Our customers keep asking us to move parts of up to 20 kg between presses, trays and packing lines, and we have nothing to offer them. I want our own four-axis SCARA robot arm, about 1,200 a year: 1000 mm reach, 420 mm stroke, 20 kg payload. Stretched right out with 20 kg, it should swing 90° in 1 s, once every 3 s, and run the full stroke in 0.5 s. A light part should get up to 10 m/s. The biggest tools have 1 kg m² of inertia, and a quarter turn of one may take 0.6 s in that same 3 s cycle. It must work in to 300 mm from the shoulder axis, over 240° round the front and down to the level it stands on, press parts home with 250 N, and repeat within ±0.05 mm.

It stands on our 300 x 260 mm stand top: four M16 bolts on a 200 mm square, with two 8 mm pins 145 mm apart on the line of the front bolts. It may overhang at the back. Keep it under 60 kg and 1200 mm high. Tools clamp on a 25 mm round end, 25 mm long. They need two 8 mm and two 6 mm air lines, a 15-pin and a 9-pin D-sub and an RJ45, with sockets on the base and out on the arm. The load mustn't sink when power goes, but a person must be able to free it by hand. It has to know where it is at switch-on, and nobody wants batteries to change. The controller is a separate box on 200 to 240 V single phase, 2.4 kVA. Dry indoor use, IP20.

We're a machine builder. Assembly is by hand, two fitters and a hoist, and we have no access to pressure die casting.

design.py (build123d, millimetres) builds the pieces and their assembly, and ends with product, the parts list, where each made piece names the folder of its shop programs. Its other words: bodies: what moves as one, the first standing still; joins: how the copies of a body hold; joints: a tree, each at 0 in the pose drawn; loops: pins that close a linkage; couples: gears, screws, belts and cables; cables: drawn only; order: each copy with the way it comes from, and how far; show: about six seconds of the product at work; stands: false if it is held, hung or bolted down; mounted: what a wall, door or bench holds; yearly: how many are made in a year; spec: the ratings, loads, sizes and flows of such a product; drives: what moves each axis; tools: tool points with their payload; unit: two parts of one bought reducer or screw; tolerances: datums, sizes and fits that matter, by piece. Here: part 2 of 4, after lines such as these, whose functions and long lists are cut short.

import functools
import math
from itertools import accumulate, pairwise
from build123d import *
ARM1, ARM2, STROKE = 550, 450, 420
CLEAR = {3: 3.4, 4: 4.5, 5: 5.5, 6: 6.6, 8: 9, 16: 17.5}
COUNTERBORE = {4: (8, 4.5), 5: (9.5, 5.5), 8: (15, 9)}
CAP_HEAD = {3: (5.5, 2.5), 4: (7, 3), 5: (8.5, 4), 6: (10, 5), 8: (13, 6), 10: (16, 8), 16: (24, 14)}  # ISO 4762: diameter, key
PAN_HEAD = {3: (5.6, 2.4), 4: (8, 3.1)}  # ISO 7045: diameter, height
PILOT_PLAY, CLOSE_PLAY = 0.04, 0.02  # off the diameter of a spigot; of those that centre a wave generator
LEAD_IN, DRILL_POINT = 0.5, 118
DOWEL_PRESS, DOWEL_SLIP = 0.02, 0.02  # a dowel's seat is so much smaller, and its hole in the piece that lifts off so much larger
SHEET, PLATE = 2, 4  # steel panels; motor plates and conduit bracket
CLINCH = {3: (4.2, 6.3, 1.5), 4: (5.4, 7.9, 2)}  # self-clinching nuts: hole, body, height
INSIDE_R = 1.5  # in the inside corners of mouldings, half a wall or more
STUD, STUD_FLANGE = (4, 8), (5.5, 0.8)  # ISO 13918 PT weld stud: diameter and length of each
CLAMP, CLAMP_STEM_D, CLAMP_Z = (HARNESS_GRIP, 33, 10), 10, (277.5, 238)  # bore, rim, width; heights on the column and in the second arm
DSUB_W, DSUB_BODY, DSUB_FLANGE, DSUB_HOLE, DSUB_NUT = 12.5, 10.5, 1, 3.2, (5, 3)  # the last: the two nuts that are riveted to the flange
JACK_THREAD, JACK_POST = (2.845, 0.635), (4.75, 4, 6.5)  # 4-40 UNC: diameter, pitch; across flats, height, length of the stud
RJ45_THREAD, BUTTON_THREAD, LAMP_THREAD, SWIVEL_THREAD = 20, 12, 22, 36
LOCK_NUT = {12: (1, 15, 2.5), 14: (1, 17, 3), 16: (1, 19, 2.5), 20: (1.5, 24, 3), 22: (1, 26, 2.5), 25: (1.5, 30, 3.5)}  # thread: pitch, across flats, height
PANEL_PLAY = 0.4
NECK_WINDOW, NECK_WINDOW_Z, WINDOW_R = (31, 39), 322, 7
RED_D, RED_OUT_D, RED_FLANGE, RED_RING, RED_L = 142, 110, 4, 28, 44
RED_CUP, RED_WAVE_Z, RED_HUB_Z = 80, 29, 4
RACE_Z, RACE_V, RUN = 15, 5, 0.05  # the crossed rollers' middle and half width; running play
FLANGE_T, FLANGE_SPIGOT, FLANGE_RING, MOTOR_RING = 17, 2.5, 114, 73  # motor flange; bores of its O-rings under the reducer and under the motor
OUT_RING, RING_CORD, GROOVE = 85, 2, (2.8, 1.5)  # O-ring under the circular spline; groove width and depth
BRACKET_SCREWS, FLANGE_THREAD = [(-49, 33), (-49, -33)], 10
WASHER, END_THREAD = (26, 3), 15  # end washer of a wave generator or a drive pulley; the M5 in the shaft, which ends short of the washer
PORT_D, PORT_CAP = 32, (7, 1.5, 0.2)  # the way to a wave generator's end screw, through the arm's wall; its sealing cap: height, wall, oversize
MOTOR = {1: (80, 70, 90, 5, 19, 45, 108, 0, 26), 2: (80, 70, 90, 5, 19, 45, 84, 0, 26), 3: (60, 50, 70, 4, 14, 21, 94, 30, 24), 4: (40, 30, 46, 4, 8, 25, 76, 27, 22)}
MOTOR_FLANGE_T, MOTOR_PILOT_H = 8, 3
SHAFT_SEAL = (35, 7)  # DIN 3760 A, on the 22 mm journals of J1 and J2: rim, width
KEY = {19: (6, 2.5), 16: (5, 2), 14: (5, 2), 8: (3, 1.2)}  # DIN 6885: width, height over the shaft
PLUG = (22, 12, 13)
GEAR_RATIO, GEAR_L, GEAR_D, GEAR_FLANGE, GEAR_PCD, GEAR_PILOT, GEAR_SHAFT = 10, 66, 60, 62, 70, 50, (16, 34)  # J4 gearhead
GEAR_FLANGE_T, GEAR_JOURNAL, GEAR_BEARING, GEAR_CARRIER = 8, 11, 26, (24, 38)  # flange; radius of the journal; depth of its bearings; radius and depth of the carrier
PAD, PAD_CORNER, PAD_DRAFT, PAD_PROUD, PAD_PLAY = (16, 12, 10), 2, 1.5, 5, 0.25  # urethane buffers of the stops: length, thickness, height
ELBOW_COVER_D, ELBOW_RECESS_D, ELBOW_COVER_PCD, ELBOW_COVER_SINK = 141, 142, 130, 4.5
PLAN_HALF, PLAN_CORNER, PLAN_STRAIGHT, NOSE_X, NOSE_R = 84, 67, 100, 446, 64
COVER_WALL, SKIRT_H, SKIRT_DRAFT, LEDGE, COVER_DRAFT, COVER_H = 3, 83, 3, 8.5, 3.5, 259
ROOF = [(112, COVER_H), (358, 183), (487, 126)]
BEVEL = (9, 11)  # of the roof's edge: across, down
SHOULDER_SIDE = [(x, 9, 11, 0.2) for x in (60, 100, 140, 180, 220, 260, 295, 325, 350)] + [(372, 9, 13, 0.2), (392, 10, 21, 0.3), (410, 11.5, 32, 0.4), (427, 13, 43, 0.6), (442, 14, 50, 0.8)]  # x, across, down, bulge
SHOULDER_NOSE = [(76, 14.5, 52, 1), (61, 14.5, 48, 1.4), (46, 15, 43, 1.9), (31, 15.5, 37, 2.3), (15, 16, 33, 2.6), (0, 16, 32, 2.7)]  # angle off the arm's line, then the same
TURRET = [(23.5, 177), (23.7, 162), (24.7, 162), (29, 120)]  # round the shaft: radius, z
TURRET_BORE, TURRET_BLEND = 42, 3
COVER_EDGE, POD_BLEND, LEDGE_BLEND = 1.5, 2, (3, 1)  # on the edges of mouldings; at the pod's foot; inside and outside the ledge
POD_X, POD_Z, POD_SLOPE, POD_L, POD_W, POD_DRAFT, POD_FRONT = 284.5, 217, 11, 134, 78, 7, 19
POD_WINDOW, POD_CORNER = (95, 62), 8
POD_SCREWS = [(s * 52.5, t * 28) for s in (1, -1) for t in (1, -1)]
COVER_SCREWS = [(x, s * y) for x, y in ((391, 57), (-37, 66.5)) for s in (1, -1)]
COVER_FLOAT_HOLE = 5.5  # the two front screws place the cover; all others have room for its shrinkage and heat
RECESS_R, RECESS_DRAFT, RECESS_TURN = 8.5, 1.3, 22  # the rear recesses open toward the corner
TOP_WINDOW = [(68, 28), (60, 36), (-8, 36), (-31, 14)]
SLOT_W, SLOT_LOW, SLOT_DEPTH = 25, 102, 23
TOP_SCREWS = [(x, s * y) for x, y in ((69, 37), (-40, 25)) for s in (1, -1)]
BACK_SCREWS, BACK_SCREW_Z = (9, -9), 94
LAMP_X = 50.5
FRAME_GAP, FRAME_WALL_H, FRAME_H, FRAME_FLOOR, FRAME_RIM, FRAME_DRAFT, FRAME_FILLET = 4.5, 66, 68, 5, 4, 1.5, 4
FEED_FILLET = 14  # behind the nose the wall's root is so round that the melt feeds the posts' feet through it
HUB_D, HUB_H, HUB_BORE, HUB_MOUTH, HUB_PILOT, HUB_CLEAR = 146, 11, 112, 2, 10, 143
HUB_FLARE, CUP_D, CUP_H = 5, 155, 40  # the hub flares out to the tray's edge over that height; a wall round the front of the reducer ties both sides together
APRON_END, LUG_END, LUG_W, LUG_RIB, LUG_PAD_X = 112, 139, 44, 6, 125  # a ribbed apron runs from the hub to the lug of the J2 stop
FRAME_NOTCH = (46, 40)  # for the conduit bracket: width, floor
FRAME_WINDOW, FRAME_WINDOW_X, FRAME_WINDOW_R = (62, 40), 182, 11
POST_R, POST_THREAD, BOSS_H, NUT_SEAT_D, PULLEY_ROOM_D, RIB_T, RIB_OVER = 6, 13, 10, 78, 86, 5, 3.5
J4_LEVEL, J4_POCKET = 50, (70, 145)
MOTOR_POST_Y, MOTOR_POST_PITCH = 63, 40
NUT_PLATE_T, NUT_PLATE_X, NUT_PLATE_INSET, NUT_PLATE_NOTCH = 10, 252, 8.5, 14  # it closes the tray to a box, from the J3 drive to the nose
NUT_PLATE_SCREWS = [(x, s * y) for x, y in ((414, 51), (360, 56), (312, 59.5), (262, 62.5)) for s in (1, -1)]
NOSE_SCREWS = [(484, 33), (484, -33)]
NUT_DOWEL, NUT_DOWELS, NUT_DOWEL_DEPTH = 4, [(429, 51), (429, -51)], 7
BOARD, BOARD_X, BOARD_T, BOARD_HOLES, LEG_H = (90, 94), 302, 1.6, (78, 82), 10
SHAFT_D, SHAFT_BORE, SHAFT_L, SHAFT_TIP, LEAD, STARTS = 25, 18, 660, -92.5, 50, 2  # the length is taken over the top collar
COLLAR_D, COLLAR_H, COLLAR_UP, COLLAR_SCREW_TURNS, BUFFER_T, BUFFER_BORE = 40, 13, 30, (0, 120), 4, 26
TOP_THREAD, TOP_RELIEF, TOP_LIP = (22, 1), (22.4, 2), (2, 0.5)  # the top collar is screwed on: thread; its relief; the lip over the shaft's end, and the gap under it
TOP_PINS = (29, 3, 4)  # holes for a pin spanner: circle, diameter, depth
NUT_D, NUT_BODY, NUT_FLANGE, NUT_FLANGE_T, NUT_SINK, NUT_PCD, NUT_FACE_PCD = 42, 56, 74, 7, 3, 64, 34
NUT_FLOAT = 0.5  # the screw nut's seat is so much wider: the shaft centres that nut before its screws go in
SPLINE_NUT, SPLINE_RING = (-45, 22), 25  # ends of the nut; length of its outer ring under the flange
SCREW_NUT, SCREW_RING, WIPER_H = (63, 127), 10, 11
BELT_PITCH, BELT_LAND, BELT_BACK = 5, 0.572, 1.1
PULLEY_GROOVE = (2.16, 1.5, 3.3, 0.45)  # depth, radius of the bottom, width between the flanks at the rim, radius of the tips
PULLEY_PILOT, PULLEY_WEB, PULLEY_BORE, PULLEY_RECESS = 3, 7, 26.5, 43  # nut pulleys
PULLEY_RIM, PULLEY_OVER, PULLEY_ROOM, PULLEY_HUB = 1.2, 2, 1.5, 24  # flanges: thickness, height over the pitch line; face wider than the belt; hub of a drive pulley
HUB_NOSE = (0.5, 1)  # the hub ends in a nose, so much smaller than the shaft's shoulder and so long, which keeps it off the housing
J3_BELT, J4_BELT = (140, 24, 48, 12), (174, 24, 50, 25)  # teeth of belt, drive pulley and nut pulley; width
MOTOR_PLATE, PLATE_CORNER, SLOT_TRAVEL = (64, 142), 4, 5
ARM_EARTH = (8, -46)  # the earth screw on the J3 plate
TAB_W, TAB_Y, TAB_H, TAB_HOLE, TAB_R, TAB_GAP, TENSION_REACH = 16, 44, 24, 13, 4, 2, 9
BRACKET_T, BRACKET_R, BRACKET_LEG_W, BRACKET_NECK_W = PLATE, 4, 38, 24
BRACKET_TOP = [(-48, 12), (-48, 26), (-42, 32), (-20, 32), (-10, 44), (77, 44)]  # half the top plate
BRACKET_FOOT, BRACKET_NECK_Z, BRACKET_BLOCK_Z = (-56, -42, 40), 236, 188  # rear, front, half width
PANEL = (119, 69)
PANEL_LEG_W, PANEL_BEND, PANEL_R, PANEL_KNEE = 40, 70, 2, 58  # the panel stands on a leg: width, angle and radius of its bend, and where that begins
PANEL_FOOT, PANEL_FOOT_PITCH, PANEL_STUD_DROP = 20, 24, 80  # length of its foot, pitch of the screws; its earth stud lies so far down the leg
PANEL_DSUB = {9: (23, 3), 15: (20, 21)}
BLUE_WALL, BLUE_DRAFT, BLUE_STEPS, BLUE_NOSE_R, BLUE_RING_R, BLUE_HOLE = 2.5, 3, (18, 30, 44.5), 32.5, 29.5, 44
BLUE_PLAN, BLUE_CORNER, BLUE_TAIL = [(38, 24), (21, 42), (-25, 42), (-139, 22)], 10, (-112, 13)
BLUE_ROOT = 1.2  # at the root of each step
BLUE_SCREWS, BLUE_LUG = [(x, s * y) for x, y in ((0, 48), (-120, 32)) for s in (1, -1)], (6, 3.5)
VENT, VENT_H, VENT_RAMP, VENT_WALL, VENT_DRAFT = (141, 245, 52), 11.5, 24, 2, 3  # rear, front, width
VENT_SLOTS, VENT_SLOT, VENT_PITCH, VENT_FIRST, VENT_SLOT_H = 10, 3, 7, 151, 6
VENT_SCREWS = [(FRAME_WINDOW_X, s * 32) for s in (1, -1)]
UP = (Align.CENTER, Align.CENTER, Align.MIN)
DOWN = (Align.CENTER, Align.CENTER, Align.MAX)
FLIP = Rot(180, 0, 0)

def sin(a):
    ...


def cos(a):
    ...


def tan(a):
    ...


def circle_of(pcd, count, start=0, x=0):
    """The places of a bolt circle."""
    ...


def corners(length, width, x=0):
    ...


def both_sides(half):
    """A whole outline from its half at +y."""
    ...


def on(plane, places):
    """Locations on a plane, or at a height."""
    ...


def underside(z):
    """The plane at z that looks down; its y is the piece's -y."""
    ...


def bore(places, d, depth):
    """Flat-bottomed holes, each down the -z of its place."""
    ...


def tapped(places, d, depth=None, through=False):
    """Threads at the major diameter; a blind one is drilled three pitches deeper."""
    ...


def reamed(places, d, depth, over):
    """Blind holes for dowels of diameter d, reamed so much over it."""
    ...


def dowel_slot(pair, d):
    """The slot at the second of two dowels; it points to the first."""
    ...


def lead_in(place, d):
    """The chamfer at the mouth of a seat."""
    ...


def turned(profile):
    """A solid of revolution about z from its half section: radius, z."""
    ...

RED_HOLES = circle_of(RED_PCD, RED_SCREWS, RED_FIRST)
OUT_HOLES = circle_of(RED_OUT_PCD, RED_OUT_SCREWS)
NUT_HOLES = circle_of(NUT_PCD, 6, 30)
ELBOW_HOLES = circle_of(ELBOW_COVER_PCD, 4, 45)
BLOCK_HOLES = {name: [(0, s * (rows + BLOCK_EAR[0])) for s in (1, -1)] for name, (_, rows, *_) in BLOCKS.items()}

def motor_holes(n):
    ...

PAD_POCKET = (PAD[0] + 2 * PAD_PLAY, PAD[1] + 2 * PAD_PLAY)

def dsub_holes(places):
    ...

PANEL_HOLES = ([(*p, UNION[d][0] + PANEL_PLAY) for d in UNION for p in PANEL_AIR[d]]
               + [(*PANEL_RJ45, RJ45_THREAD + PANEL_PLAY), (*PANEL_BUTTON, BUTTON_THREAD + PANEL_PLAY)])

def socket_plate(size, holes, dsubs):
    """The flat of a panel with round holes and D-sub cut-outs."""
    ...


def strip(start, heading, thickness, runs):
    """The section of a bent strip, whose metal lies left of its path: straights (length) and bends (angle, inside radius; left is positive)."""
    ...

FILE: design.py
def make_elbow_cover():
    with BuildPart() as cover:
        Cylinder(ELBOW_COVER_D / 2, SHEET, align=UP)
        bore(on(SHEET, ELBOW_HOLES), CLEAR[3], SHEET)
    return cover.part


# ======================================================================== Second arm
SIDE_R = NOSE_R + ((NOSE_X - PLAN_STRAIGHT) ** 2 + (PLAN_HALF - NOSE_R) ** 2) / (2 * (PLAN_HALF - NOSE_R))  # touches the straight and the nose
SIDE_ANGLE = math.degrees(math.asin((NOSE_X - PLAN_STRAIGHT) / (SIDE_R - NOSE_R)))


def side_point(angle, inset):
    return Vector(PLAN_STRAIGHT + (SIDE_R - inset) * sin(angle), PLAN_HALF - SIDE_R + (SIDE_R - inset) * cos(angle))


def plan(inset, z=0.0):
    """The second arm's outline, drawn in by inset, at height z."""
    c, r = PLAN_HALF - PLAN_CORNER, PLAN_CORNER - inset
    half = [*[side_point(SIDE_ANGLE * f, inset) for f in (1, 0.5, 0)], Vector(-c, c + r), Vector(-c - r * cos(45), c + r * sin(45)), Vector(-c - r, c)]
    p = [Vector(NOSE_X + NOSE_R - inset, 0, z), *[Vector(q.X, q.Y, z) for q in half], *[Vector(q.X, -q.Y, z) for q in half[::-1]]]
    line, arc = Edge.make_line, Edge.make_three_point_arc
    return Face(Wire([arc(*p[1:4]), line(*p[3:5]), arc(*p[4:7]), line(*p[6:8]), arc(*p[7:10]), line(*p[9:11]), arc(*p[10:13]), arc(p[12], p[0], p[1])]))


def drafted(inset, z0, z1, draft):
    """The plan from z0 up to z1, leaning in by draft."""
    return Solid.extrude_taper(plan(inset, z0), Vector(0, 0, z1 - z0), draft)


ROOF_ARC = Edge.make_three_point_arc(*[Vector(x, 0, z) for x, z in ROOF])


def roof_z(x, wall=0.0):
    centre = ROOF_ARC.arc_center
    return centre.Z + math.sqrt((ROOF_ARC.radius - wall) ** 2 - (x - centre.X) ** 2)


def wall_inset(z):
    """How far the cover's upper wall stands inside the plan at z."""
    return LEDGE + (z - SKIRT_H) * tan(COVER_DRAFT)


def shoulder_section(at, inward, across, down, bulge, wall):
    """What is taken off the roof's edge at one place of the plan: three points on the bevel, two outside it."""
    top = roof_z(at.X)
    for _ in range(4):
        top = roof_z(at.X + inward.X * (wall_inset(top) + across))
    low, high = Vector(wall_inset(top - down), top - down), Vector(wall_inset(top) + across, top)
    chord = high - low
    out = Vector(-chord.Y, chord.X).normalized()
    points = [low + chord * t + out * (4 * bulge * t * (1 - t) - wall) for t in (-0.3, 0.5, 1.3)]
    return [at + inward * p.X + Vector(0, 0, p.Y) for p in (*points, Vector(-12, top + 40), Vector(-12, points[0].Y))]


def shoulder(wall):
    """The bevel that runs down the roof's edge, widens into a facet and rounds the nose."""
    rows = []
    for x, *sizes in SHOULDER_SIDE:
        angle = math.degrees(math.asin((x - PLAN_STRAIGHT) / SIDE_R))
        rows.append((side_point(angle, 0), Vector(-sin(angle), -cos(angle)), *sizes))
    rows += [(Vector(NOSE_X + NOSE_R * cos(a), NOSE_R * sin(a)), Vector(-cos(a), -sin(a)), *sizes) for a, *sizes in SHOULDER_NOSE]
    rows += [(Vector(p.X, -p.Y), Vector(n.X, -n.Y), *sizes) for p, n, *sizes in rows[-2::-1]]
    sections = [shoulder_section(*row, wall) for row in rows]
    along = [0, *accumulate((a[1] - b[1]).length for a, b in zip(sections, sections[1:]))]
    rails = [Edge.make_spline(list(points), parameters=along) for points in zip(*sections)]
    faces = [Shell.make_loft([Wire([rail]) for rail in rails[:3]]).face(), *[Face.make_surface_from_curves(rails[k], rails[(k + 1) % 5]) for k in (2, 3, 4)]]
    ends = [Face(Wire([face.edges().sort_by(Axis.Y)[k] for face in faces])) for k in (0, -1)]
    return Solid(Shell(faces + ends)).fix()


POD_PLANE = Plane((POD_X, 0, POD_Z), (cos(POD_SLOPE), 0, -sin(POD_SLOPE)), (sin(POD_SLOPE), 0, cos(POD_SLOPE)))


def pod(wall):
    """The raised seat of the user panel."""
    rows = [(0, 0, 0), (-34, 34 * tan(POD_DRAFT), 34 * tan(POD_FRONT + POD_SLOPE))]
    with BuildPart() as body:
        for z, wider, longer in rows:
            with BuildSketch(POD_PLANE.offset(z - wall)):
                Polygon(*both_sides([(POD_L / 2 - wall + longer, POD_W / 2 - wall + wider), (-POD_L / 2 - 6, POD_W / 2 - wall + wider)]), align=None)
        loft(ruled=True)
        fillet(body.edges() - body.faces().sort_by(Axis.Z)[0].edges() - body.faces().sort_by(Axis.X)[0].edges(), INSIDE_R if wall else COVER_EDGE)
    return body.part


@functools.cache
def cover_body(wall):
    """The cover's solid outside (wall 0), or what lies that far inside it."""
    ledge, crease = SKIRT_H - wall, COVER_H - BEVEL[1] - 0.4 * wall
    with BuildPart() as body:
        add(drafted(wall_inset(ledge) + wall, ledge, crease, COVER_DRAFT))
        add(drafted(wall_inset(crease) + wall, crease, COVER_H - wall, math.degrees(math.atan2(BEVEL[0] + 0.7, BEVEL[1]))))
        if wall:
            fillet(body.edges().group_by(Axis.Z)[-1], INSIDE_R)
        add(shoulder(wall), mode=Mode.SUBTRACT)
        if wall:  # the crease all round, between the walls and the bevel
            raised = lambda shape: min(v.Z for v in shape.vertices()) > ledge + 1
            fillet(body.faces().filter_by(raised, reverse=True).edges().filter_by(raised), INSIDE_R)
        with BuildSketch(Plane.XZ):
            with BuildLine():
                arc = ThreePointArc(*[(x, roof_z(x, wall)) for x in (60, 300, 520)])
                Polyline(arc @ 1, (520, 300), (60, 300), arc @ 0)
            make_face()
        extrude(amount=PLAN_HALF, both=True, mode=Mode.SUBTRACT)
        if wall:  # and the one between the bevel and the sloping roof
            fillet(body.edges(Select.NEW).sort_by(SortBy.LENGTH)[-1], INSIDE_R)
        add(pod(wall))
        if wall:
            r = TURRET_BORE / 2 + (COVER_WALL - wall) * 0.4
            add(Pos(ARM2, 0, 0) * turned([(0, TURRET[0][1] + 1), (r, TURRET[0][1] + 1), (r + 0.4, TURRET[1][1] - 2), (TURRET[3][0] - wall, TURRET[3][1]), (0, TURRET[3][1])]))
        else:
            fillet(body.edges(Select.NEW), POD_BLEND)
            add(Pos(ARM2, 0, 0) * turned([(0, TURRET[0][1]), *TURRET, (0, TURRET[3][1])]))
            fillet([e for e in body.edges(Select.NEW) if e.geom_type != GeomType.CIRCLE and e.length > TURRET_BORE], TURRET_BLEND)
        with BuildSketch(Plane.XY.offset(ledge)):
            for x, y in COVER_SCREWS:
                with Locations(Pos(x, y) * Rot(0, 0, math.copysign(90 + RECESS_TURN * (x < 0), y)) * Pos(15 + RECESS_R - 6, 0)):
                    SlotCenterToCenter(30, 2 * (RECESS_R + wall))
        extrude(amount=COVER_H, taper=-RECESS_DRAFT, mode=Mode.SUBTRACT)
        fillet([e for e in body.edges(Select.NEW) if e.center().Z > ledge + 1], INSIDE_R if wall else COVER_EDGE)
        add(drafted(wall - bool(wall) * tan(SKIRT_DRAFT), -bool(wall), ledge, SKIRT_DRAFT))
        shelf = lambda: body.faces().filter_by(Plane.XY).sort_by(Axis.Z)[1]
        if not wall:
            fillet(shelf().inner_wires()[0].edges(), LEDGE_BLEND[0])
        fillet(shelf().outer_wire().edges(), INSIDE_R if wall else LEDGE_BLEND[1])
    return body.part


def back_plane(wall):
    """The cover's flat back, or what lies that far inside it; x is the arm's y, y runs down from BACK_SCREW_Z."""
    return Plane((wall_inset(BACK_SCREW_Z) - PLAN_HALF, 0, BACK_SCREW_Z), (0, 1, 0), (-cos(COVER_DRAFT), 0, sin(COVER_DRAFT))).offset(-wall * cos(COVER_DRAFT))


def cover_slot():
    """The slot down the back, in which the conduit bracket shows."""
    low, high = BACK_SCREW_Z - SLOT_LOW, BACK_SCREW_Z - COVER_H - 5
    with BuildPart() as slot:
        with BuildSketch(back_plane(-4)):
            Polygon((SLOT_W / 2, low), (-SLOT_W / 2, low), (-TOP_WINDOW[-1][1], high), (TOP_WINDOW[-1][1], high), align=None)
        extrude(amount=-SLOT_DEPTH)
    return slot.part


@functools.cache
def cover_outside():
    """The cover's solid outside, with its windows and screw holes sunk through the wall."""
    with BuildPart() as cover:
        add(cover_body(0))
        with BuildSketch(Plane.XY.offset(COVER_H - COVER_WALL - 1)):
            Polygon(*both_sides([*TOP_WINDOW, (-50, TOP_WINDOW[-1][1])]), align=None)
        extrude(amount=COVER_WALL + 2, mode=Mode.SUBTRACT)
        add(cover_slot(), mode=Mode.SUBTRACT)
        with BuildSketch(Plane.XY.offset(POD_Z - 20)) as window:
            with Locations((POD_X, 0)):
                Rectangle(POD_WINDOW[0] * cos(POD_SLOPE), POD_WINDOW[1])
            chamfer(window.vertices(), POD_CORNER)
        extrude(amount=40, mode=Mode.SUBTRACT)
        bore([Pos(POD_PLANE.from_local_coords((*p, -COVER_WALL / 2))) * Pos(0, 0, 5) for p in POD_SCREWS], 5, 10)
        bore(on(SKIRT_H, COVER_SCREWS[:2]), CLEAR[4], COVER_WALL + 1)
        bore(on(COVER_H, TOP_SCREWS) + on(SKIRT_H, COVER_SCREWS[2:]), COVER_FLOAT_HOLE, COVER_WALL + 1)
    return cover.part


BACK_HOLES = on(back_plane(0), [(y, 0) for y in BACK_SCREWS])


def make_arm_cover():
    with BuildPart() as cover:
        add(cover_outside())
        add(cover_body(COVER_WALL), mode=Mode.SUBTRACT)
        bore(BACK_HOLES, COVER_FLOAT_HOLE, COVER_WALL + 1)
    return cover.part


def pitch_r(teeth):
    return teeth * BELT_PITCH / (2 * math.pi)


def belt_centres(belt):
    """The distance of the pulleys at which a belt is just taut."""
    teeth, r1, r2 = belt[0], pitch_r(belt[1]), pitch_r(belt[2])
    c = teeth * BELT_PITCH / 2
    for _ in range(20):
        a = math.asin((r1 - r2) / c)
        c = (teeth * BELT_PITCH - r1 * (math.pi + 2 * a) - r2 * (math.pi - 2 * a)) / (2 * math.cos(a))
    return c


def pulley_width(belt):
    return belt[3] + PULLEY_ROOM + 2 * PULLEY_RIM


J3_X, J4_X = ARM2 - belt_centres(J3_BELT), ARM2 - belt_centres(J4_BELT)
J3_Z, J4_Z = SCREW_NUT[0] + PULLEY_PILOT - pulley_width(J3_BELT) / 2, SPLINE_NUT[1] - PULLEY_PILOT + pulley_width(J4_BELT) / 2  # middles of the belts
J3_POSTS, J4_POSTS = [corners(MOTOR_POST_PITCH, 2 * MOTOR_POST_Y, x) for x in (J3_X, J4_X)]
BOARD_POSTS = corners(*BOARD_HOLES, BOARD_X)
BLUE_POSTS = [(ARM2 + x, y) for x, y in BLUE_SCREWS]
COVER_SEAT, DECK = SKIRT_H - COVER_WALL, FRAME_H + NUT_PLATE_T
NUT_PLATE_POSTS = [*zip(NUT_PLATE_SCREWS, NUT_DOWELS), *[((x, y), (x, 1.25 * y)) for x, y in NUT_PLATE_SCREWS[2:]]]  # each post, and where it is drawn out to
NOSE_POSTS = [((x, y), (x + 6, 1.16 * y)) for x, y in NOSE_SCREWS]
# Where the tips of each motor plate's two tension screws bear on their ribs
J3_THRUSTS, J4_THRUSTS = [[(x + MOTOR_PLATE[0] / 2 + TAB_R + PLATE + TENSION_REACH, s * TAB_Y, z + TAB_HOLE) for s in (1, -1)] for x, z in ((J3_X, FRAME_H), (J4_X, J4_LEVEL))]
J2_PAD_SEATS = [Pos(LUG_PAD_X, s * (LUG_W / 2 + PAD_PROUD - PAD[1] / 2), 0) * FLIP for s in (1, -1)]


def post(x, y, top, toward=None, r=POST_R, stock=0.0):
    """A boss that stands on the frame's floor, drawn out toward a second point."""
    with BuildPart() as boss:
        with BuildSketch(Plane.XY.offset(top + stock)):
            size = r - stock * tan(FRAME_DRAFT)
            if toward:
                SlotCenterPoint(((x + toward[0]) / 2, (y + toward[1]) / 2), toward, 2 * size)
            else:
                with Locations((x, y)):
                    Circle(size)
        extrude(amount=-top - stock, taper=-FRAME_DRAFT)
    return boss.part


def tray_room(root):
    """The inside of the frame's tray, with that radius at the wall's root."""
    rim = FRAME_GAP + FRAME_WALL_H * tan(SKIRT_DRAFT) + FRAME_RIM
    with BuildPart() as room:
        add(drafted(rim + (FRAME_WALL_H - FRAME_FLOOR) * tan(FRAME_DRAFT), FRAME_FLOOR, FRAME_WALL_H, -FRAME_DRAFT))
        fillet(room.edges().group_by(Axis.Z)[0], root)
    return room.part

@functools.cache
def frame_casting(stock=0.0):
    """The frame as a drafted tray, with stock on the faces that are milled."""
    with BuildPart() as room:
        add(tray_room(FRAME_FILLET))
        split(bisect_by=Plane((NUT_DOWELS[0][0] - POST_R, 0, FRAME_FLOOR), z_dir=(cos(FRAME_DRAFT), 0, sin(FRAME_DRAFT))), keep=Keep.TOP)
        add(tray_room(FEED_FILLET))
        extrude(plan(0, FRAME_WALL_H), amount=40, dir=(0, 0, 1))
        bosses = [post(x, y, FRAME_H, (x, 1.3 * y), stock=stock) for x, y in J3_POSTS]
        bosses += [post(x, y, J4_LEVEL, (x, 1.3 * y), stock=stock) for x, y in J4_POSTS]
        bosses += [post(x, y, COVER_SEAT, (x * (1.2 if x < 0 else 1), 1.2 * y), 5, stock) for x, y in COVER_SCREWS]
        bosses += [post(*at, FRAME_H, toward, stock=stock) for at, toward in NUT_PLATE_POSTS]
        bosses += [post(*at, FRAME_H, toward, 5, stock) for at, toward in NOSE_POSTS]
        bosses += [post(x, y, BOSS_H, r=5) for x, y in BLUE_POSTS + VENT_SCREWS]
        bosses += [post(ARM2, 0, BOSS_H, r=NUT_SEAT_D / 2, stock=stock), post(0, 0, HUB_PILOT, r=CUP_D / 2), split(post(0, 0, CUP_H, r=CUP_D / 2), Plane.YZ.rotated((0, FRAME_DRAFT, 0)), mode=Mode.PRIVATE)]
        bosses += [post(x, y, CUP_H, (x - 10, 1.07 * y), 4) for x, y in circle_of(CUP_D + 2, 6)[1::4]]  # they fill the wedges beside the wall round the reducer
        for (x, y, z), anchor in zip(J3_THRUSTS + J4_THRUSTS, (None, None, *J3_POSTS[2:])):  # each rib is tied to the wall, or to a post
            middle = x + RIB_T / 2 + (RIB_OVER + 1.5) * tan(FRAME_DRAFT)
            bosses += [post(middle, y * 0.9, z + RIB_OVER, (middle, y * 1.15), RIB_T / 2), post(middle, y, J4_LEVEL - 6, anchor or (middle, 2 * y), RIB_T / 2)]
        for boss in bosses:
            add(boss, mode=Mode.SUBTRACT)
    with BuildPart() as frame:
        add(drafted(FRAME_GAP, 0, FRAME_H + 30, SKIRT_DRAFT))
        add(room.part, mode=Mode.SUBTRACT)
        with BuildSketch() as apron:
            Polygon(*both_sides([(LUG_END, LUG_W / 2), (APRON_END, LUG_W / 2), (APRON_END, VENT[2] / 2), (HUB_BORE / 2 + HUB_MOUTH + 1, VENT[2] / 2)]), align=None)
            fillet(apron.vertices(), 2)
        extrude(amount=-HUB_H, taper=FRAME_DRAFT)
        with BuildSketch():  # it is cored out between its ribs
            with Locations(*[((APRON_END - LUG_RIB) / 2, s * (VENT[2] - LUG_RIB) / 4) for s in (1, -1)]):
                RectangleRounded(APRON_END - LUG_RIB, (VENT[2] - 3 * LUG_RIB) / 2, 3)
            with Locations((LUG_PAD_X, 0)):
                RectangleRounded(PAD[0], LUG_W + 2 * (PAD_PROUD - PAD[1] - LUG_RIB), 3)
            with Locations(*[Pos(seat.position) for seat in J2_PAD_SEATS]):  # pockets of the buffers
                RectangleRounded(*PAD_POCKET, PAD_CORNER + PAD_PLAY)
        extrude(amount=-HUB_H, taper=-FRAME_DRAFT, mode=Mode.SUBTRACT)
        add(turned([(0, 0), (PLAN_HALF - FRAME_GAP - 0.5, 0), (HUB_D / 2, -HUB_FLARE), (HUB_D / 2 - (HUB_H - HUB_FLARE) * tan(FRAME_DRAFT), -HUB_H),
                    (HUB_BORE / 2 + HUB_MOUTH, -HUB_H), (HUB_BORE / 2, HUB_MOUTH - HUB_H), (0, HUB_MOUTH - HUB_H)]))
    return frame.part


def make_arm_frame():
    with BuildPart() as frame:
        add(frame_casting())
        top = FRAME_H + 30
        bore(on(top, [(0, 0)]), HUB_CLEAR, top - HUB_PILOT)
        bore(on(top, [(0, 0)]), RED_D, top)
        bore(on(0, [(0, 0)]), HUB_BORE, HUB_H)  # the reducer's output passes through the hub
        tapped(on(0, RED_HOLES), 5, HUB_H, through=True)
        with Locations((-HUB_D / 2, 0, FRAME_NOTCH[1])):
            Box(30, FRAME_NOTCH[0], FRAME_H, align=UP, mode=Mode.SUBTRACT)
        with BuildSketch(Plane.XY.offset(J4_LEVEL)):
            with Locations((J4_X, 0)):
                RectangleRounded(*J4_POCKET, WINDOW_R)
        extrude(amount=FRAME_H, mode=Mode.SUBTRACT)
        with BuildSketch():
            with Locations((FRAME_WINDOW_X, 0)):
                RectangleRounded(*FRAME_WINDOW, FRAME_WINDOW_R)
        extrude(amount=FRAME_FLOOR, mode=Mode.SUBTRACT)
        bore(on(top, [(ARM2, 0)]), PULLEY_ROOM_D, top - BOSS_H)
        bore(on(BOSS_H, [(ARM2, 0)]), NUT_BODY, BOSS_H)
        lead_in(Pos(ARM2, 0, BOSS_H), NUT_BODY)
        tapped(on(BOSS_H, [(ARM2 + x, y) for x, y in NUT_HOLES] + BLUE_POSTS), 4, BOSS_H, through=True)
        tapped(on(BOSS_H, VENT_SCREWS), 3, BOSS_H, through=True)
        tapped(on(FRAME_H, J3_POSTS + NUT_PLATE_SCREWS) + on(J4_LEVEL, J4_POSTS), 5, POST_THREAD)
        tapped(on(FRAME_H, NOSE_SCREWS), 4, POST_THREAD)
        reamed(on(FRAME_H, NUT_DOWELS), NUT_DOWEL, NUT_DOWEL_DEPTH, -DOWEL_PRESS)
        tapped(on(COVER_SEAT, COVER_SCREWS), 4)
    return frame.part


# The user panel lies under the cover's pod; its leg goes down from the front edge, and its foot stands on the nut plate.
PANEL_PLANE = POD_PLANE.offset(-COVER_WALL - SHEET)
PANEL_LEAN = POD_SLOPE + PANEL_BEND  # of the leg, below the level
PANEL_LEG_PLANE = Plane(PANEL_PLANE.location * Pos(PANEL_KNEE, 0, -PANEL_R) * Rot(0, PANEL_BEND, 0) * Pos(0, 0, PANEL_R))  # its rear face; x runs down it
PANEL_LEG = (PANEL_LEG_PLANE.origin.Z - DECK - (PANEL_R + SHEET) * (1 - cos(PANEL_LEAN))) / sin(PANEL_LEAN)
PANEL_HEEL = PANEL_LEG_PLANE.origin.X + PANEL_LEG * cos(PANEL_LEAN) + (PANEL_R + SHEET) * sin(PANEL_LEAN)
PANEL_FOOT_SCREWS = [(PANEL_HEEL + PANEL_FOOT / 2, s * PANEL_FOOT_PITCH / 2) for s in (1, -1)]


def from_shaft(places):
    """Places of the second arm, measured from the shaft."""
    return [(x - ARM2, y) for x, y in places]


def nut_plate_outline():
    with BuildSketch() as outline:
        add(Pos(-ARM2, 0, 0) * plan(NUT_PLATE_INSET))
        split(bisect_by=Plane.YZ.offset(NUT_PLATE_X - ARM2), keep=Keep.TOP)
    return outline.sketch


def make_nut_plate():
    """The lid of the frame, which carries the ball screw nut."""
    top = lambda places: on(NUT_PLATE_T, from_shaft(places))
    with BuildPart() as plate:
        extrude(nut_plate_outline(), amount=NUT_PLATE_T, dir=(0, 0, 1))
        with BuildSketch():  # the cover's front posts pass it
            for x, y in from_shaft(COVER_SCREWS[:2]):
                SlotCenterPoint((x, 1.2 * y), (x, y), NUT_PLATE_NOTCH)
        extrude(amount=NUT_PLATE_T, mode=Mode.SUBTRACT)
        bore(on(NUT_PLATE_T, [(0, 0)]), NUT_BODY + NUT_FLOAT, NUT_PLATE_T)
        lead_in(Pos(0, 0, NUT_PLATE_T), NUT_BODY + NUT_FLOAT)
        tapped(on(NUT_PLATE_T, NUT_HOLES) + top(PANEL_FOOT_SCREWS), 4, NUT_PLATE_T, through=True)
        tapped(top(BOARD_POSTS), 3, NUT_PLATE_T, through=True)
        for d, places in ((5, NUT_PLATE_SCREWS), (4, NOSE_SCREWS)):
            with Locations(*top(places)):
                CounterBoreHole(CLEAR[d] / 2, COUNTERBORE[d][0] / 2, COUNTERBORE[d][1])
        bore(top(NUT_DOWELS[:1]), NUT_DOWEL + DOWEL_SLIP, NUT_PLATE_T)
        extrude(dowel_slot(from_shaft(NUT_DOWELS), NUT_DOWEL), amount=NUT_PLATE_T, mode=Mode.SUBTRACT)
    return plate.part


def slotted_plate(pilot):
    with BuildSketch() as flat:
        RectangleRounded(*MOTOR_PLATE, PLATE_CORNER)
        Circle((pilot + PANEL_PLAY) / 2, mode=Mode.SUBTRACT)
        with Locations(*corners(MOTOR_POST_PITCH, 2 * MOTOR_POST_Y)):
            SlotCenterToCenter(SLOT_TRAVEL, CLEAR[5], mode=Mode.SUBTRACT)
    return flat.sketch


TAB_HOLES = on(Plane.YZ.offset(MOTOR_PLATE[0] / 2 + TAB_GAP + TAB_R + PLATE), [(s * TAB_Y, TAB_HOLE) for s in (1, -1)])


def motor_plate(pilot, holes, d):
    """A slotted plate with an upturned tab for a tension screw on each side of the belt."""
    tab = strip((MOTOR_PLATE[0] / 2 - 1, 0), 0, PLATE, [1 + TAB_GAP, (90, TAB_R), TAB_H - TAB_R - PLATE])
    with BuildPart() as plate:
        extrude(slotted_plate(pilot), amount=PLATE)
        for y in (TAB_Y, -TAB_Y):
            extrude(Plane.XZ.offset(y) * tab, amount=TAB_W / 2, both=True)
        tapped(on(PLATE, holes), d, PLATE, through=True)
        tapped(TAB_HOLES, 4, PLATE, through=True)
    return plate.part


GEAR_HOLES = circle_of(GEAR_PCD, 4, 45)
J3_MOUNT, J4_MOUNT = (MOTOR[3][1], [*motor_holes(3), ARM_EARTH], 4), (GEAR_PILOT, GEAR_HOLES, 5)


def make_j3_motor_plate():
    return motor_plate(*J3_MOUNT)


def make_j4_motor_plate():
    return motor_plate(*J4_MOUNT)


# The conduit bracket stands on the J2 motor flange, climbs behind the cover's back and reaches forward under its roof.
BRACKET_Z, BRACKET_ROOF = RED_RING + FLANGE_T, COVER_H - COVER_WALL
BRACKET_OUT = BRACKET_R + BRACKET_T
BRACKET_HEEL = wall_inset(BRACKET_Z) + COVER_WALL - PLAN_HALF + BRACKET_OUT * tan(45 + COVER_DRAFT / 2)  # x at which the foot's bend begins
BRACKET_BROW = wall_inset(BRACKET_ROOF) + COVER_WALL - PLAN_HALF + BRACKET_OUT * tan(45 - COVER_DRAFT / 2)  # and at which the upper bend ends
BRACKET_LEG = (BRACKET_ROOF - BRACKET_Z) / cos(COVER_DRAFT) - BRACKET_OUT * (tan(45 + COVER_DRAFT / 2) + tan(45 - COVER_DRAFT / 2))
BRACKET_FOOT_HALF = [(BRACKET_FOOT[1], BRACKET_FOOT[2]), (BRACKET_FOOT[0], BRACKET_FOOT[2]), (BRACKET_FOOT[0] - 6, BRACKET_LEG_W / 2), (BRACKET_HEEL, BRACKET_LEG_W / 2)]
BRACKET_TOP_HOLES = [(0, 0, SWIVEL_THREAD + PANEL_PLAY), (LAMP_X, 0, LAMP_THREAD + PANEL_PLAY)]
BRACKET_BLOCK_DROP = (BACK_SCREW_Z - BRACKET_BLOCK_Z) / cos(COVER_DRAFT)
BRACKET_COVER_HOLES = on(BRACKET_ROOF, TOP_SCREWS) + on(back_plane(COVER_WALL), [(y, 0) for y in BACK_SCREWS])
BRACKET_CLAMP_HOLE = back_plane(COVER_WALL).location * Pos(0, (BACK_SCREW_Z - CLAMP_Z[1]) / cos(COVER_DRAFT))
BRACKET_BLOCK_HOLES = on(back_plane(COVER_WALL), [(0, BRACKET_BLOCK_DROP + v) for _, v in BLOCK_HOLES["Arm power"]])


def make_conduit_bracket():
    """It keeps the second arm's origin."""
    with BuildPart() as bracket:
        section = strip((BRACKET_HEEL, BRACKET_Z + BRACKET_T), 180, BRACKET_T, [(-90 - COVER_DRAFT, BRACKET_R), BRACKET_LEG, (COVER_DRAFT - 90, BRACKET_R), BRACKET_TOP[0][0] - BRACKET_BROW])
        extrude(Plane.XZ * section, amount=BRACKET_LEG_W / 2, both=True)
        with BuildSketch(back_plane(0)):  # the neck that passes the cover's slot
            with Locations(*[(s * (BRACKET_NECK_W / 2 + 10), (BACK_SCREW_Z - BRACKET_NECK_Z) / cos(COVER_DRAFT) - 20) for s in (1, -1)]):
                Rectangle(20, 40)
        extrude(amount=-30, mode=Mode.SUBTRACT)
        with BuildSketch(Plane.XY.offset(BRACKET_Z)):
            Polygon(*both_sides(BRACKET_FOOT_HALF), align=None)
        extrude(amount=BRACKET_T)
        with BuildSketch(Plane.XY.offset(BRACKET_ROOF - BRACKET_T)):
            Polygon(*both_sides(BRACKET_TOP[::-1]), align=None)
        extrude(amount=BRACKET_T)
        bore(on(BRACKET_Z + BRACKET_T, BRACKET_SCREWS), CLEAR[4], BRACKET_T)
        for x, y, d in BRACKET_TOP_HOLES:
            bore(on(BRACKET_ROOF, [(x, y)]), d, BRACKET_T)
        bore([BRACKET_CLAMP_HOLE], CLEAR[4], BRACKET_T)
        tapped(BRACKET_COVER_HOLES, 4, BRACKET_T, through=True)
        tapped(BRACKET_BLOCK_HOLES, 3, BRACKET_T, through=True)
    return bracket.part


def panel_face():
    """The panel's flat top, with its front edge relieved where the leg bends down."""
    with BuildSketch() as face:
        add(socket_plate(PANEL, PANEL_HOLES, PANEL_DSUB))
        with Locations((PANEL_KNEE, 0)):
            Rectangle(PANEL[0], PANEL_LEG_W + 2 * SHEET, align=(Align.MIN, Align.CENTER), mode=Mode.SUBTRACT)
    return face.sketch


def make_user_panel():
    """It lies on its own underside, PANEL_PLANE."""
    leg = strip((PANEL_KNEE - 1, 0), 0, SHEET, [1, (-PANEL_BEND, PANEL_R), PANEL_LEG, (PANEL_LEAN, PANEL_R), PANEL_FOOT])
    with BuildPart() as panel:
        extrude(panel_face(), amount=SHEET)
        extrude(Plane.XZ * leg, amount=PANEL_LEG_W / 2, both=True)
        bore(on(SHEET, dsub_holes(PANEL_DSUB)), DSUB_HOLE, SHEET)
        bore(on(SHEET, POD_SCREWS), CLINCH[4][0], SHEET)
        bore([PANEL_PLANE.location.inverse() * place for place in on(DECK + SHEET, PANEL_FOOT_SCREWS)], CLEAR[4], SHEET)
    return panel.part


def blue_body(wall):
    """The lower housing's outside, or what lies that far inside it; its origin is on the shaft, under the frame."""
    first, second, third = BLUE_STEPS
    with BuildPart() as body:
        with BuildSketch():
            with Locations((0, 0)):
                Circle(BLUE_NOSE_R + 1 - wall)
            with Locations((BLUE_TAIL[0], 0)):
                Circle(BLUE_TAIL[1] - wall)
            slope = math.degrees(math.asin((BLUE_NOSE_R + 1 - BLUE_TAIL[1]) / -BLUE_TAIL[0]))
            Polygon(*both_sides([(x - (r - wall) * sin(slope), (r - wall) * cos(slope)) for x, r in ((0, BLUE_NOSE_R + 1), BLUE_TAIL)]), align=None)
        extrude(amount=wall - second, taper=BLUE_DRAFT)
        split(bisect_by=Plane((-BLUE_NOSE_R, 0, wall - second), z_dir=(second - first - 1, 0, -BLUE_TAIL[0] - BLUE_NOSE_R + 8)), keep=Keep.TOP)
        if wall:
            fillet([e for e in body.edges() if max(v.Z for v in e.vertices()) < -1], BLUE_ROOT)
        with BuildSketch() as outline:
            Polygon(*both_sides(BLUE_PLAN), align=None)
            fillet(outline.vertices(), BLUE_CORNER)
            if wall:
                offset(amount=-wall)
        extrude(amount=wall - first, taper=BLUE_DRAFT)
        shelf = lambda: body.faces().filter_by(Plane.XY).sort_by(Axis.Z)[-2]
        fillet(shelf().outer_wire().edges(), INSIDE_R if wall else COVER_EDGE)
        if not wall:
            fillet(shelf().inner_wires()[0].edges(), BLUE_ROOT)
        with BuildSketch(Plane.XY.offset(-first)):
            Circle(BLUE_RING_R + 0.5 - wall)
        extrude(amount=wall + first - third, taper=BLUE_DRAFT / 2)
        if not wall:
            fillet(body.edges(Select.NEW), BLUE_ROOT)
        fillet(body.edges().group_by(Axis.Z)[0], INSIDE_R if wall else COVER_EDGE)
    return body.part


def lugs(places, radius, inward):
    """Screw lugs that reach in toward y = 0."""
    with BuildSketch() as flat:
        for x, y in places:
            SlotCenterPoint((x, y - math.copysign(inward / 2, y)), (x, y), 2 * radius)
    return flat.sketch


def make_lower_housing():
    with BuildPart() as housing:
        add(blue_body(0))
        extrude(lugs(BLUE_SCREWS, BLUE_LUG[0], 12), amount=-BLUE_LUG[1], taper=BLUE_DRAFT)
        add(blue_body(BLUE_WALL), mode=Mode.SUBTRACT)
        bore(on(0, BLUE_SCREWS), CLEAR[4], BLUE_LUG[1])
        bore(on(0, [(0, 0)]), BLUE_HOLE, BLUE_STEPS[2])
    return housing.part


def vent_body(wall):
    """The vent cover's outside, or what lies that far inside it; it keeps the second arm's origin."""
    rear, front, width = VENT
    with BuildPart() as body:
        with BuildSketch():
            with Locations(((rear + front) / 2, 0)):
                RectangleRounded(front - rear - 2 * wall, width - 2 * wall, 5 - wall)
        extrude(amount=wall - VENT_H, taper=VENT_DRAFT)
        split(bisect_by=Plane((front, 0, -VENT_WALL - 0.5), z_dir=(VENT_WALL + 0.5 - VENT_H, 0, VENT_RAMP)).offset(wall), keep=Keep.TOP)
    return body.part


def make_vent_cover():
    with BuildPart() as cover:
        add(vent_body(0))
        extrude(lugs(VENT_SCREWS, 5, 10), amount=-VENT_WALL - 0.5, taper=VENT_DRAFT)
        add(vent_body(VENT_WALL), mode=Mode.SUBTRACT)
        with BuildSketch(Plane.XY.offset(VENT_SLOT_H - VENT_H)):
            with Locations(*[(VENT_FIRST + k * VENT_PITCH, 0) for k in range(VENT_SLOTS)]):
                Rectangle(VENT_SLOT, VENT[2] + 2)
        extrude(amount=-VENT_SLOT_H - 1, taper=-2, mode=Mode.SUBTRACT)
        bore(on(0, VENT_SCREWS), CLEAR[3], VENT_WALL + 0.5)
    return cover.part


COLLAR_HOLES = [Rot(0, 0, a) * Plane.YZ.offset(COLLAR_D / 2).location * Pos(0, COLLAR_H / 2) for a in COLLAR_SCREW_TURNS]
TOP_LOCK_HOLE = Plane.YZ.offset(COLLAR_D / 2).location * Pos(0, COLLAR_H / 2 - 1)


def make_stop_collar():
    with BuildPart() as collar:
        Cylinder(COLLAR_D / 2, COLLAR_H, align=UP)
        Hole(SHAFT_D / 2)
        chamfer(collar.edges().filter_by(GeomType.CIRCLE), LEAD_IN)
        tapped(COLLAR_HOLES, 5, COLLAR_D / 2, through=True)
    return collar.part


TOP_PIN_HOLES = on(COLLAR_H, circle_of(TOP_PINS[0], 2, 90))


def make_top_collar():
    """A cap that is screwed down on the shaft's shoulder, and locked by one set screw; it is the lower end stop."""
    (d, _), (relief, width), lip = TOP_THREAD, TOP_RELIEF, COLLAR_H - TOP_LIP[0]
    r, c = COLLAR_D / 2, LEAD_IN
    with BuildPart() as collar:
        with BuildSketch(Plane.XZ):
            Polygon((d / 2, (relief - d) / 2), (relief / 2, 0), (r - c, 0), (r, c), (r, COLLAR_H - c), (r - c, COLLAR_H), (SHAFT_BORE / 2 + c, COLLAR_H), (SHAFT_BORE / 2, COLLAR_H - c), (SHAFT_BORE / 2, lip),
                    (relief / 2, lip), (relief / 2, lip - width), (d / 2, lip - width), align=None)
        revolve(axis=Axis.Z)
        bore(TOP_PIN_HOLES, *TOP_PINS[1:])
        tapped([TOP_LOCK_HOLE], 5, r, through=True)
    return collar.part


def make_collar_buffer():
    with BuildPart() as buffer:
        Cylinder(COLLAR_D / 2, BUFFER_T, align=UP)
        Hole(BUFFER_BORE / 2)
    return buffer.part


def make_gyro_board():
    with BuildPart() as board:
        with BuildSketch():
            RectangleRounded(*BOARD, 3)
            with Locations(*corners(*BOARD_HOLES)):
                Circle(3.2 / 2, mode=Mode.SUBTRACT)
        extrude(amount=BOARD_T)
    return board.part


# ======================================================================== Standard parts
@functools.cache
def cap_screw(d, length):
    """ISO 4762"""
    head, key = CAP_HEAD[d]
    tip = min(0.12 * d, 0.6)
    with BuildPart() as screw:
        add(turned([(0, -length), (d / 2 - tip, -length), (d / 2, tip - length), (d / 2, 0), (head / 2, 0), (head / 2, 0.9 * d), (head / 2 - 0.09 * d, d), (0, d)]))
        with BuildSketch(Plane.XY.offset(d)):
            RegularPolygon(key / 2, 6, major_radius=False)
        extrude(amount=-0.55 * d, mode=Mode.SUBTRACT)
    return screw.part


@functools.cache
def pan_screw(d, length):
    """ISO 7045"""
    head, height = PAN_HEAD[d]
    with BuildPart() as screw:
        add(turned([(0, -length), (0.38 * d, -length), (d / 2, 0.12 * d - length), (d / 2, 0), (head / 2, 0), (head / 2, 0.45 * height), (0.43 * head, 0.8 * height), (0.3 * head, height), (0, height)]))
        with BuildSketch(Plane.XY.offset(height)):
            Rectangle(d, 0.2 * d)
            Rectangle(0.2 * d, d)
        extrude(amount=-0.55 * height, mode=Mode.SUBTRACT)
    return screw.part


@functools.cache
def set_screw(d, length):
    """ISO 4026"""
    with BuildPart() as screw:
        add(turned([(0, -length), (0.38 * d, -length), (d / 2, 0.12 * d - length), (d / 2, 0), (0, 0)]))
        with BuildSketch():
            RegularPolygon(d / 4, 6, major_radius=False)
        extrude(amount=-2, mode=Mode.SUBTRACT)
    return screw.part


@functools.cache
def hex_nut(d, flats, height):
    with BuildPart() as nut:
        with BuildSketch():
            RegularPolygon(flats / 2, 6, major_radius=False)
            Circle(d / 2, mode=Mode.SUBTRACT)
        extrude(amount=height)
    return nut.part


@functools.cache
def clinch_nut(d):
    """Its body stands on z = 0, and its shank goes down into the sheet."""
    hole, body, height = CLINCH[d]
    return turned([(d / 2, -0.9), (hole / 2, -0.9), (hole / 2, 0), (body / 2, 0), (body / 2, height), (d / 2, height)])


@functools.cache
def ring(inner, outer, height):
    """A washer, or with no bore a dowel."""
    return turned([(inner / 2, 0), (outer / 2, 0), (outer / 2, height), (inner / 2, height)])


@functools.cache
def o_ring(inner):
    return Solid.make_torus((inner + RING_CORD) / 2, RING_CORD / 2)


@functools.cache
def panel_nut(d):
    _, flats, height = LOCK_NUT[d]
    with BuildPart() as nut:
        add(hex_nut(d, flats, height))
        Cone(0.48 * flats + 1.73 * height, 0.48 * flats, height, align=UP, mode=Mode.INTERSECT)  # the corners' bevel, 30 degrees
    return nut.part


def make_earth_stud():
    (d, length), (flange, height) = STUD, STUD_FLANGE
    return turned([(0, 0), (flange / 2, 0), (flange / 2, height), (d / 2, height), (d / 2, length), (0, length)])


def make_jack_post():
    """The screw lock of a D-sub; its hexagon stands on z = 0."""
    flats, height, stud = JACK_POST
    with BuildPart() as jack:
        add(hex_nut(JACK_THREAD[0], flats, height))
        Cylinder(flats / 2 - 0.2, 0.5, align=UP)
        Cylinder(JACK_THREAD[0] / 2, stud, align=DOWN)
    return jack.part


def make_board_leg():
    with BuildPart() as leg:
        with BuildSketch():
            RegularPolygon(5.5 / 2, 6, major_radius=False)
        extrude(amount=LEG_H)
        Cylinder(1.5, 6, align=DOWN)
        bore(on(LEG_H, [(0, 0)]), 3, 6)
    return leg.part


# ======================================================================== Bought units
def make_flexspline():
    cup, inner = RED_CUP / 2, RED_OUT_D / 2
    with BuildPart() as spline:
        add(turned([(inner, 0), (RED_D / 2, 0), (RED_D / 2, RED_FLANGE), (cup + 0.9, RED_FLANGE), (cup + 0.9, RED_L - 2), (cup, RED_L - 2), (cup, RED_FLANGE - 0.9), (inner, RED_FLANGE - 0.9)]))
        bore(on(RED_FLANGE, RED_HOLES), CLEAR[5], RED_FLANGE)
    return spline.part


def make_outer_ring():
    r, rim = RED_OUT_D / 2 + RUN, (RED_D - PILOT_PLAY) / 2
    with BuildPart() as race:
        add(turned([(r, RED_FLANGE), (rim, RED_FLANGE), (rim, RED_RING - LEAD_IN), (rim - LEAD_IN, RED_RING), (r + 4, RED_RING), (r + 4, RED_RING - 4), (r, RED_RING - 4),
                    (r, RACE_Z + RACE_V), (r + RACE_V, RACE_Z), (r, RACE_Z - RACE_V)]))
        bore(on(RED_RING, RED_HOLES), CLEAR[5], RED_RING)
    return race.part


def make_lip_seal():
    r = RED_OUT_D / 2
    return turned([(r + 4 + RUN, RED_RING - 4), (r + 4 + RUN, RED_RING - 0.3), (r + 1, RED_RING - 0.3), (r + RUN, RED_RING - 3), (r + 1.5, RED_RING - 1.5), (r + 3, RED_RING - 1.5), (r + 3, RED_RING - 4)])


def make_inner_ring():
    r = RED_OUT_D / 2
    with BuildPart() as race:
        add(turned([(RED_CUP / 2 + 3, RED_FLANGE + 2), (r, RED_FLANGE + 2), (r, RACE_Z - RACE_V), (r + RACE_V, RACE_Z), (r, RACE_Z + RACE_V), (r, RED_RING), (RED_CUP / 2 + 3, RED_RING)]))
        bore(on(RED_RING, OUT_HOLES), 5, 12)
    return race.part


def make_circular_spline():
    r = (RED_OUT_D - PILOT_PLAY) / 2
    with BuildPart() as spline:
        add(turned([(RED_CUP / 2 + 1, RED_RING), (r, RED_RING), (r, RED_L - LEAD_IN), (r - LEAD_IN, RED_L), (RED_CUP / 2 + 1, RED_L)]))
        bore(on(RED_L, OUT_HOLES), CLEAR[5], RED_L)
    return spline.part


def keyway(d, low, high):
    """Cuts the hub's side of a DIN 6885 key, on +x."""
    with Locations((0, 0, low)):
        Box(d / 2 + KEY[d][1], KEY[d][0], high - low, align=(Align.MIN, Align.CENTER, Align.MIN), mode=Mode.SUBTRACT)


def make_wave_generator():
    d, rim = MOTOR[1][4], RED_CUP / 2 - RUN
    with BuildPart() as wave:
        add(turned([(d / 2, RED_HUB_Z), (17, RED_HUB_Z), (17, RED_WAVE_Z), (rim, RED_WAVE_Z), (rim, RED_L - 3), (30, RED_L - 3), (30, RED_WAVE_Z + 5), (14, RED_WAVE_Z + 5), (14, RED_WAVE_Z), (d / 2, RED_WAVE_Z)]))
        keyway(d, RED_HUB_Z, RED_WAVE_Z)
    return wave.part


def motor_section(n):
    """The square of a motor's case, with its corners relieved for the screws."""
    side = MOTOR[n][0]
    with BuildSketch() as section:
        RectangleRounded(side, side, 3)
        with Locations(*[(x + math.copysign(10, x), y + math.copysign(10, y)) for x, y in motor_holes(n)]):
            reach = CAP_HEAD[MOTOR[n][3]][0] / 2 + 0.7
            RectangleRounded(20 + 2 * reach, 20 + 2 * reach, reach, mode=Mode.SUBTRACT)
    return section.sketch


def plug_places(n):
    """The sockets for power and for the encoder, on the motor's +x side."""
    side, *_, case, brake, encoder = MOTOR[n]
    return [Pos(side / 2, 0, z) * Rot(0, 90, 0) for z in (10 - case, -case - brake - encoder / 2)]


def plug_spigot():
    with BuildSketch() as section:
        Polygon((-4, -7), (4, -7), (4, 5), (2, 7), (-4, 7), align=None)  # the cut corner keys it
    return section.sketch


def make_motor_plug():
    with BuildPart() as plug:
        Box(PLUG[1], PLUG[0], PLUG[2], align=UP)
        fillet(plug.edges().group_by(Axis.Z)[-1], 2)
        extrude(plug_spigot(), amount=-3)
    return plug.part


def journal(n):
    return MOTOR[n][4] / 2 + 1.5

def make_motor_stator(n):
    """z = 0 is the mounting face; the shaft points to +z."""
    side, pilot, _, screw, _, _, case, _, _ = MOTOR[n]
    r, gap = journal(n) + RUN, 0.275 * side + 0.4
    with BuildPart() as stator:
        with BuildSketch():
            RectangleRounded(side, side, 3)
        extrude(amount=-MOTOR_FLANGE_T)
        extrude(motor_section(n), amount=-case)
        Cylinder((pilot - CLOSE_PLAY) / 2, MOTOR_PILOT_H, align=UP)
        add(turned([(0, MOTOR_PILOT_H), (r, MOTOR_PILOT_H), (r, -14), (gap, -14), (gap, 12 - case), (r, 12 - case), (r, -case), (0, -case)]), mode=Mode.SUBTRACT)
        bore(on(0, motor_holes(n)), CLEAR[screw], MOTOR_FLANGE_T)
        if n < 3:
            bore(on(MOTOR_PILOT_H, [(0, 0)]), *SHAFT_SEAL)
        extrude(plug_places(n)[0] * plug_spigot(), amount=-3, mode=Mode.SUBTRACT)
    return stator.part


def make_shaft_seal():
    """z = 0 is its open side, which faces the reducer's grease."""
    r, rim, w = journal(1), SHAFT_SEAL[0] / 2, SHAFT_SEAL[1]
    return turned([(rim, 0), (rim, -w), (r + 1.5, -w), (r + 1.5, 2 - w), (r, -2), (r + 1.5, -0.5), (r + 2.5, -0.5), (r + 2.5, 2 - w), (rim - 1.5, 2 - w), (rim - 1.5, 0)])


def make_port_cap():
    """z = 0 is its open side, which faces the reducer's grease."""
    height, wall, oversize = PORT_CAP
    r = (PORT_D + oversize) / 2
    return turned([(0, height), (r - LEAD_IN, height), (r, height - LEAD_IN), (r, LEAD_IN), (r - LEAD_IN, 0), (r - wall, 0), (r - wall, height - wall), (0, height - wall)])


def add_key(d, low, high):
    with BuildSketch(Plane.YZ) as key:
        with Locations((0, (low + high) / 2)):
            SlotOverall(high - low, KEY[d][0], rotation=90)
    extrude(key.sketch, amount=d / 2 + KEY[d][1])


def make_motor_rotor(n):
    side, _, _, _, d, length, case, brake, encoder = MOTOR[n]
    r, drum, collar, end = journal(n), 0.275 * side, FLANGE_T + RED_HUB_Z if n < 3 else MOTOR_PILOT_H, -case - brake
    disc = [(r, -case - 3), (0.36 * side, -case - 3), (0.36 * side, -case - 7), (r, -case - 7)] if brake else []
    with BuildPart() as rotor:
        add(turned([(0, length), (d / 2 - LEAD_IN, length), (d / 2, length - LEAD_IN), (d / 2, collar), (r, collar), (r, -14 - RUN), (drum, -14 - RUN), (drum, 12 - case + RUN), (r, 12 - case + RUN),
                    *disc, (r, end - 6), (0.25 * side, end - 6), (0.25 * side, end - 7), (0, end - 7)]))
        add_key(d, collar + 4, length - 2)
        if n < 4:
            bore(on(length, [(0, 0)]), 5, END_THREAD)
    return rotor.part


def make_motor_brake(n):
    side, *_, case, brake, _ = MOTOR[n]
    r, disc = journal(n) + 0.5, 0.36 * side + 0.5
    with BuildPart() as body:
        extrude(Pos(0, 0, -case) * motor_section(n), amount=-brake)
        add(turned([(0, -case), (r, -case), (r, -case - 2.9), (disc, -case - 2.9), (disc, -case - 7.1), (r, -case - 7.1), (r, -case - brake), (0, -case - brake)]), mode=Mode.SUBTRACT)
    return body.part


def make_motor_encoder(n):
    side, *_, case, brake, encoder = MOTOR[n]
    with BuildPart() as cap:
        extrude(Pos(0, 0, -case - brake) * motor_section(n), amount=-encoder)
        bore(on(-case - brake, [(0, 0)]), 0.6 * side, encoder - 4)
        extrude(plug_places(n)[1] * plug_spigot(), amount=-3, mode=Mode.SUBTRACT)
    return cap.part


def make_gearhead_case():
    """z = 0 is the output's mounting face; the motor is screwed on at -GEAR_L."""
    r, (room, deep) = GEAR_JOURNAL + RUN, GEAR_CARRIER
    with BuildPart() as case:
        with BuildSketch():
            RectangleRounded(GEAR_FLANGE, GEAR_FLANGE, 3)
        extrude(amount=-GEAR_FLANGE_T)
        Cylinder(GEAR_D / 2, GEAR_L, align=DOWN)
        Cylinder((GEAR_PILOT - PILOT_PLAY) / 2, MOTOR_PILOT_H, align=UP)
        add(turned([(0, MOTOR_PILOT_H), (r, MOTOR_PILOT_H), (r, -GEAR_BEARING), (room + 0.5, -GEAR_BEARING), (room + 0.5, -deep), (r, -deep), (r, 4 - GEAR_L), (MOTOR[4][1] / 2, 4 - GEAR_L), (MOTOR[4][1] / 2, -GEAR_L), (0, -GEAR_L)]), mode=Mode.SUBTRACT)
        bore(on(0, GEAR_HOLES), CLEAR[5], GEAR_FLANGE_T)
        bore(on(underside(-GEAR_L), motor_holes(4)), 4, 10)
    return case.part


def make_gearhead_carrier():
    (d, length), (r, deep) = GEAR_SHAFT, GEAR_CARRIER
    with BuildPart() as carrier:
        add(turned([(0, length), (d / 2 - LEAD_IN, length), (d / 2, length - LEAD_IN), (d / 2, MOTOR_PILOT_H), (GEAR_JOURNAL, MOTOR_PILOT_H), (GEAR_JOURNAL, -GEAR_BEARING - RUN), (r, -GEAR_BEARING - RUN),
                    (r, RUN - deep), (3, RUN - deep), (3, -GEAR_BEARING - 1), (0, -GEAR_BEARING - 1)]))
        add_key(d, MOTOR_PILOT_H + 4, length - 2)
        bore(on(length, [(0, 0)]), 5, END_THREAD)
    return carrier.part


def make_gearhead_sun():
    """The input: its pinion, and the hub that is keyed to the motor's shaft."""
    d, tip, neck, foot = MOTOR[4][4], MOTOR[4][5] - GEAR_L + 0.5, -GEAR_CARRIER[1] - 0.5, MOTOR_PILOT_H + 1 - GEAR_L
    with BuildPart() as sun:
        add(turned([(0, -GEAR_BEARING - 2), (2.9, -GEAR_BEARING - 2), (2.9, neck), (GEAR_JOURNAL, neck), (GEAR_JOURNAL, foot), (d / 2, foot), (d / 2, tip), (0, tip)]))
        keyway(d, -GEAR_L, tip)
    return sun.part


@functools.cache
def toothed(teeth):
    """The section of a hobbed HTD 5M pulley, with a groove on +x: round bottoms, flared flanks and rounded tips."""
    depth, bottom, mouth, tip = PULLEY_GROOVE
    rim = pitch_r(teeth) - BELT_LAND
    middle = rim - depth + bottom
    with BuildSketch() as groove:
        with BuildLine():
            ThreePointArc((middle, bottom), (middle - bottom, 0), (middle, -bottom))
            Polyline((middle, -bottom), (2 * rim - middle, bottom - mouth), (2 * rim - middle, mouth - bottom), (middle, bottom))
        make_face()
    with BuildSketch() as section:
        Circle(rim)
        with PolarLocations(0, teeth):
            add(groove.sketch, mode=Mode.SUBTRACT)
        fillet([v for v in section.vertices() if abs(math.hypot(v.X, v.Y) - rim) < 0.001], tip)
    return section.sketch


def flanged_pulley(teeth, belt, sides):
    """A pulley about the middle of its belt, with a flange on each of those sides of z."""
    half = pulley_width(belt) / 2
    with BuildPart() as pulley:
        extrude(toothed(teeth), amount=half, both=True)
        with Locations(*[(0, 0, s * (half - PULLEY_RIM / 2)) for s in sides]):
            Cylinder(pitch_r(teeth) + PULLEY_OVER, PULLEY_RIM)
    return pulley.part


def make_drive_pulley(belt, d, shoulder_r, shoulder):
    """Its two flanges guide the belt. The end washer draws its hub's nose against the shaft's shoulder, and against nothing else."""
    with BuildPart() as pulley:
        add(flanged_pulley(belt[1], belt, (1, -1)))
        Cylinder(PULLEY_HUB / 2, shoulder - HUB_NOSE[1], align=UP)
        Cylinder(shoulder_r - HUB_NOSE[0] / 2, shoulder, align=UP)
        Hole(d / 2)
        keyway(d, -pulley_width(belt), shoulder)
    return pulley.part
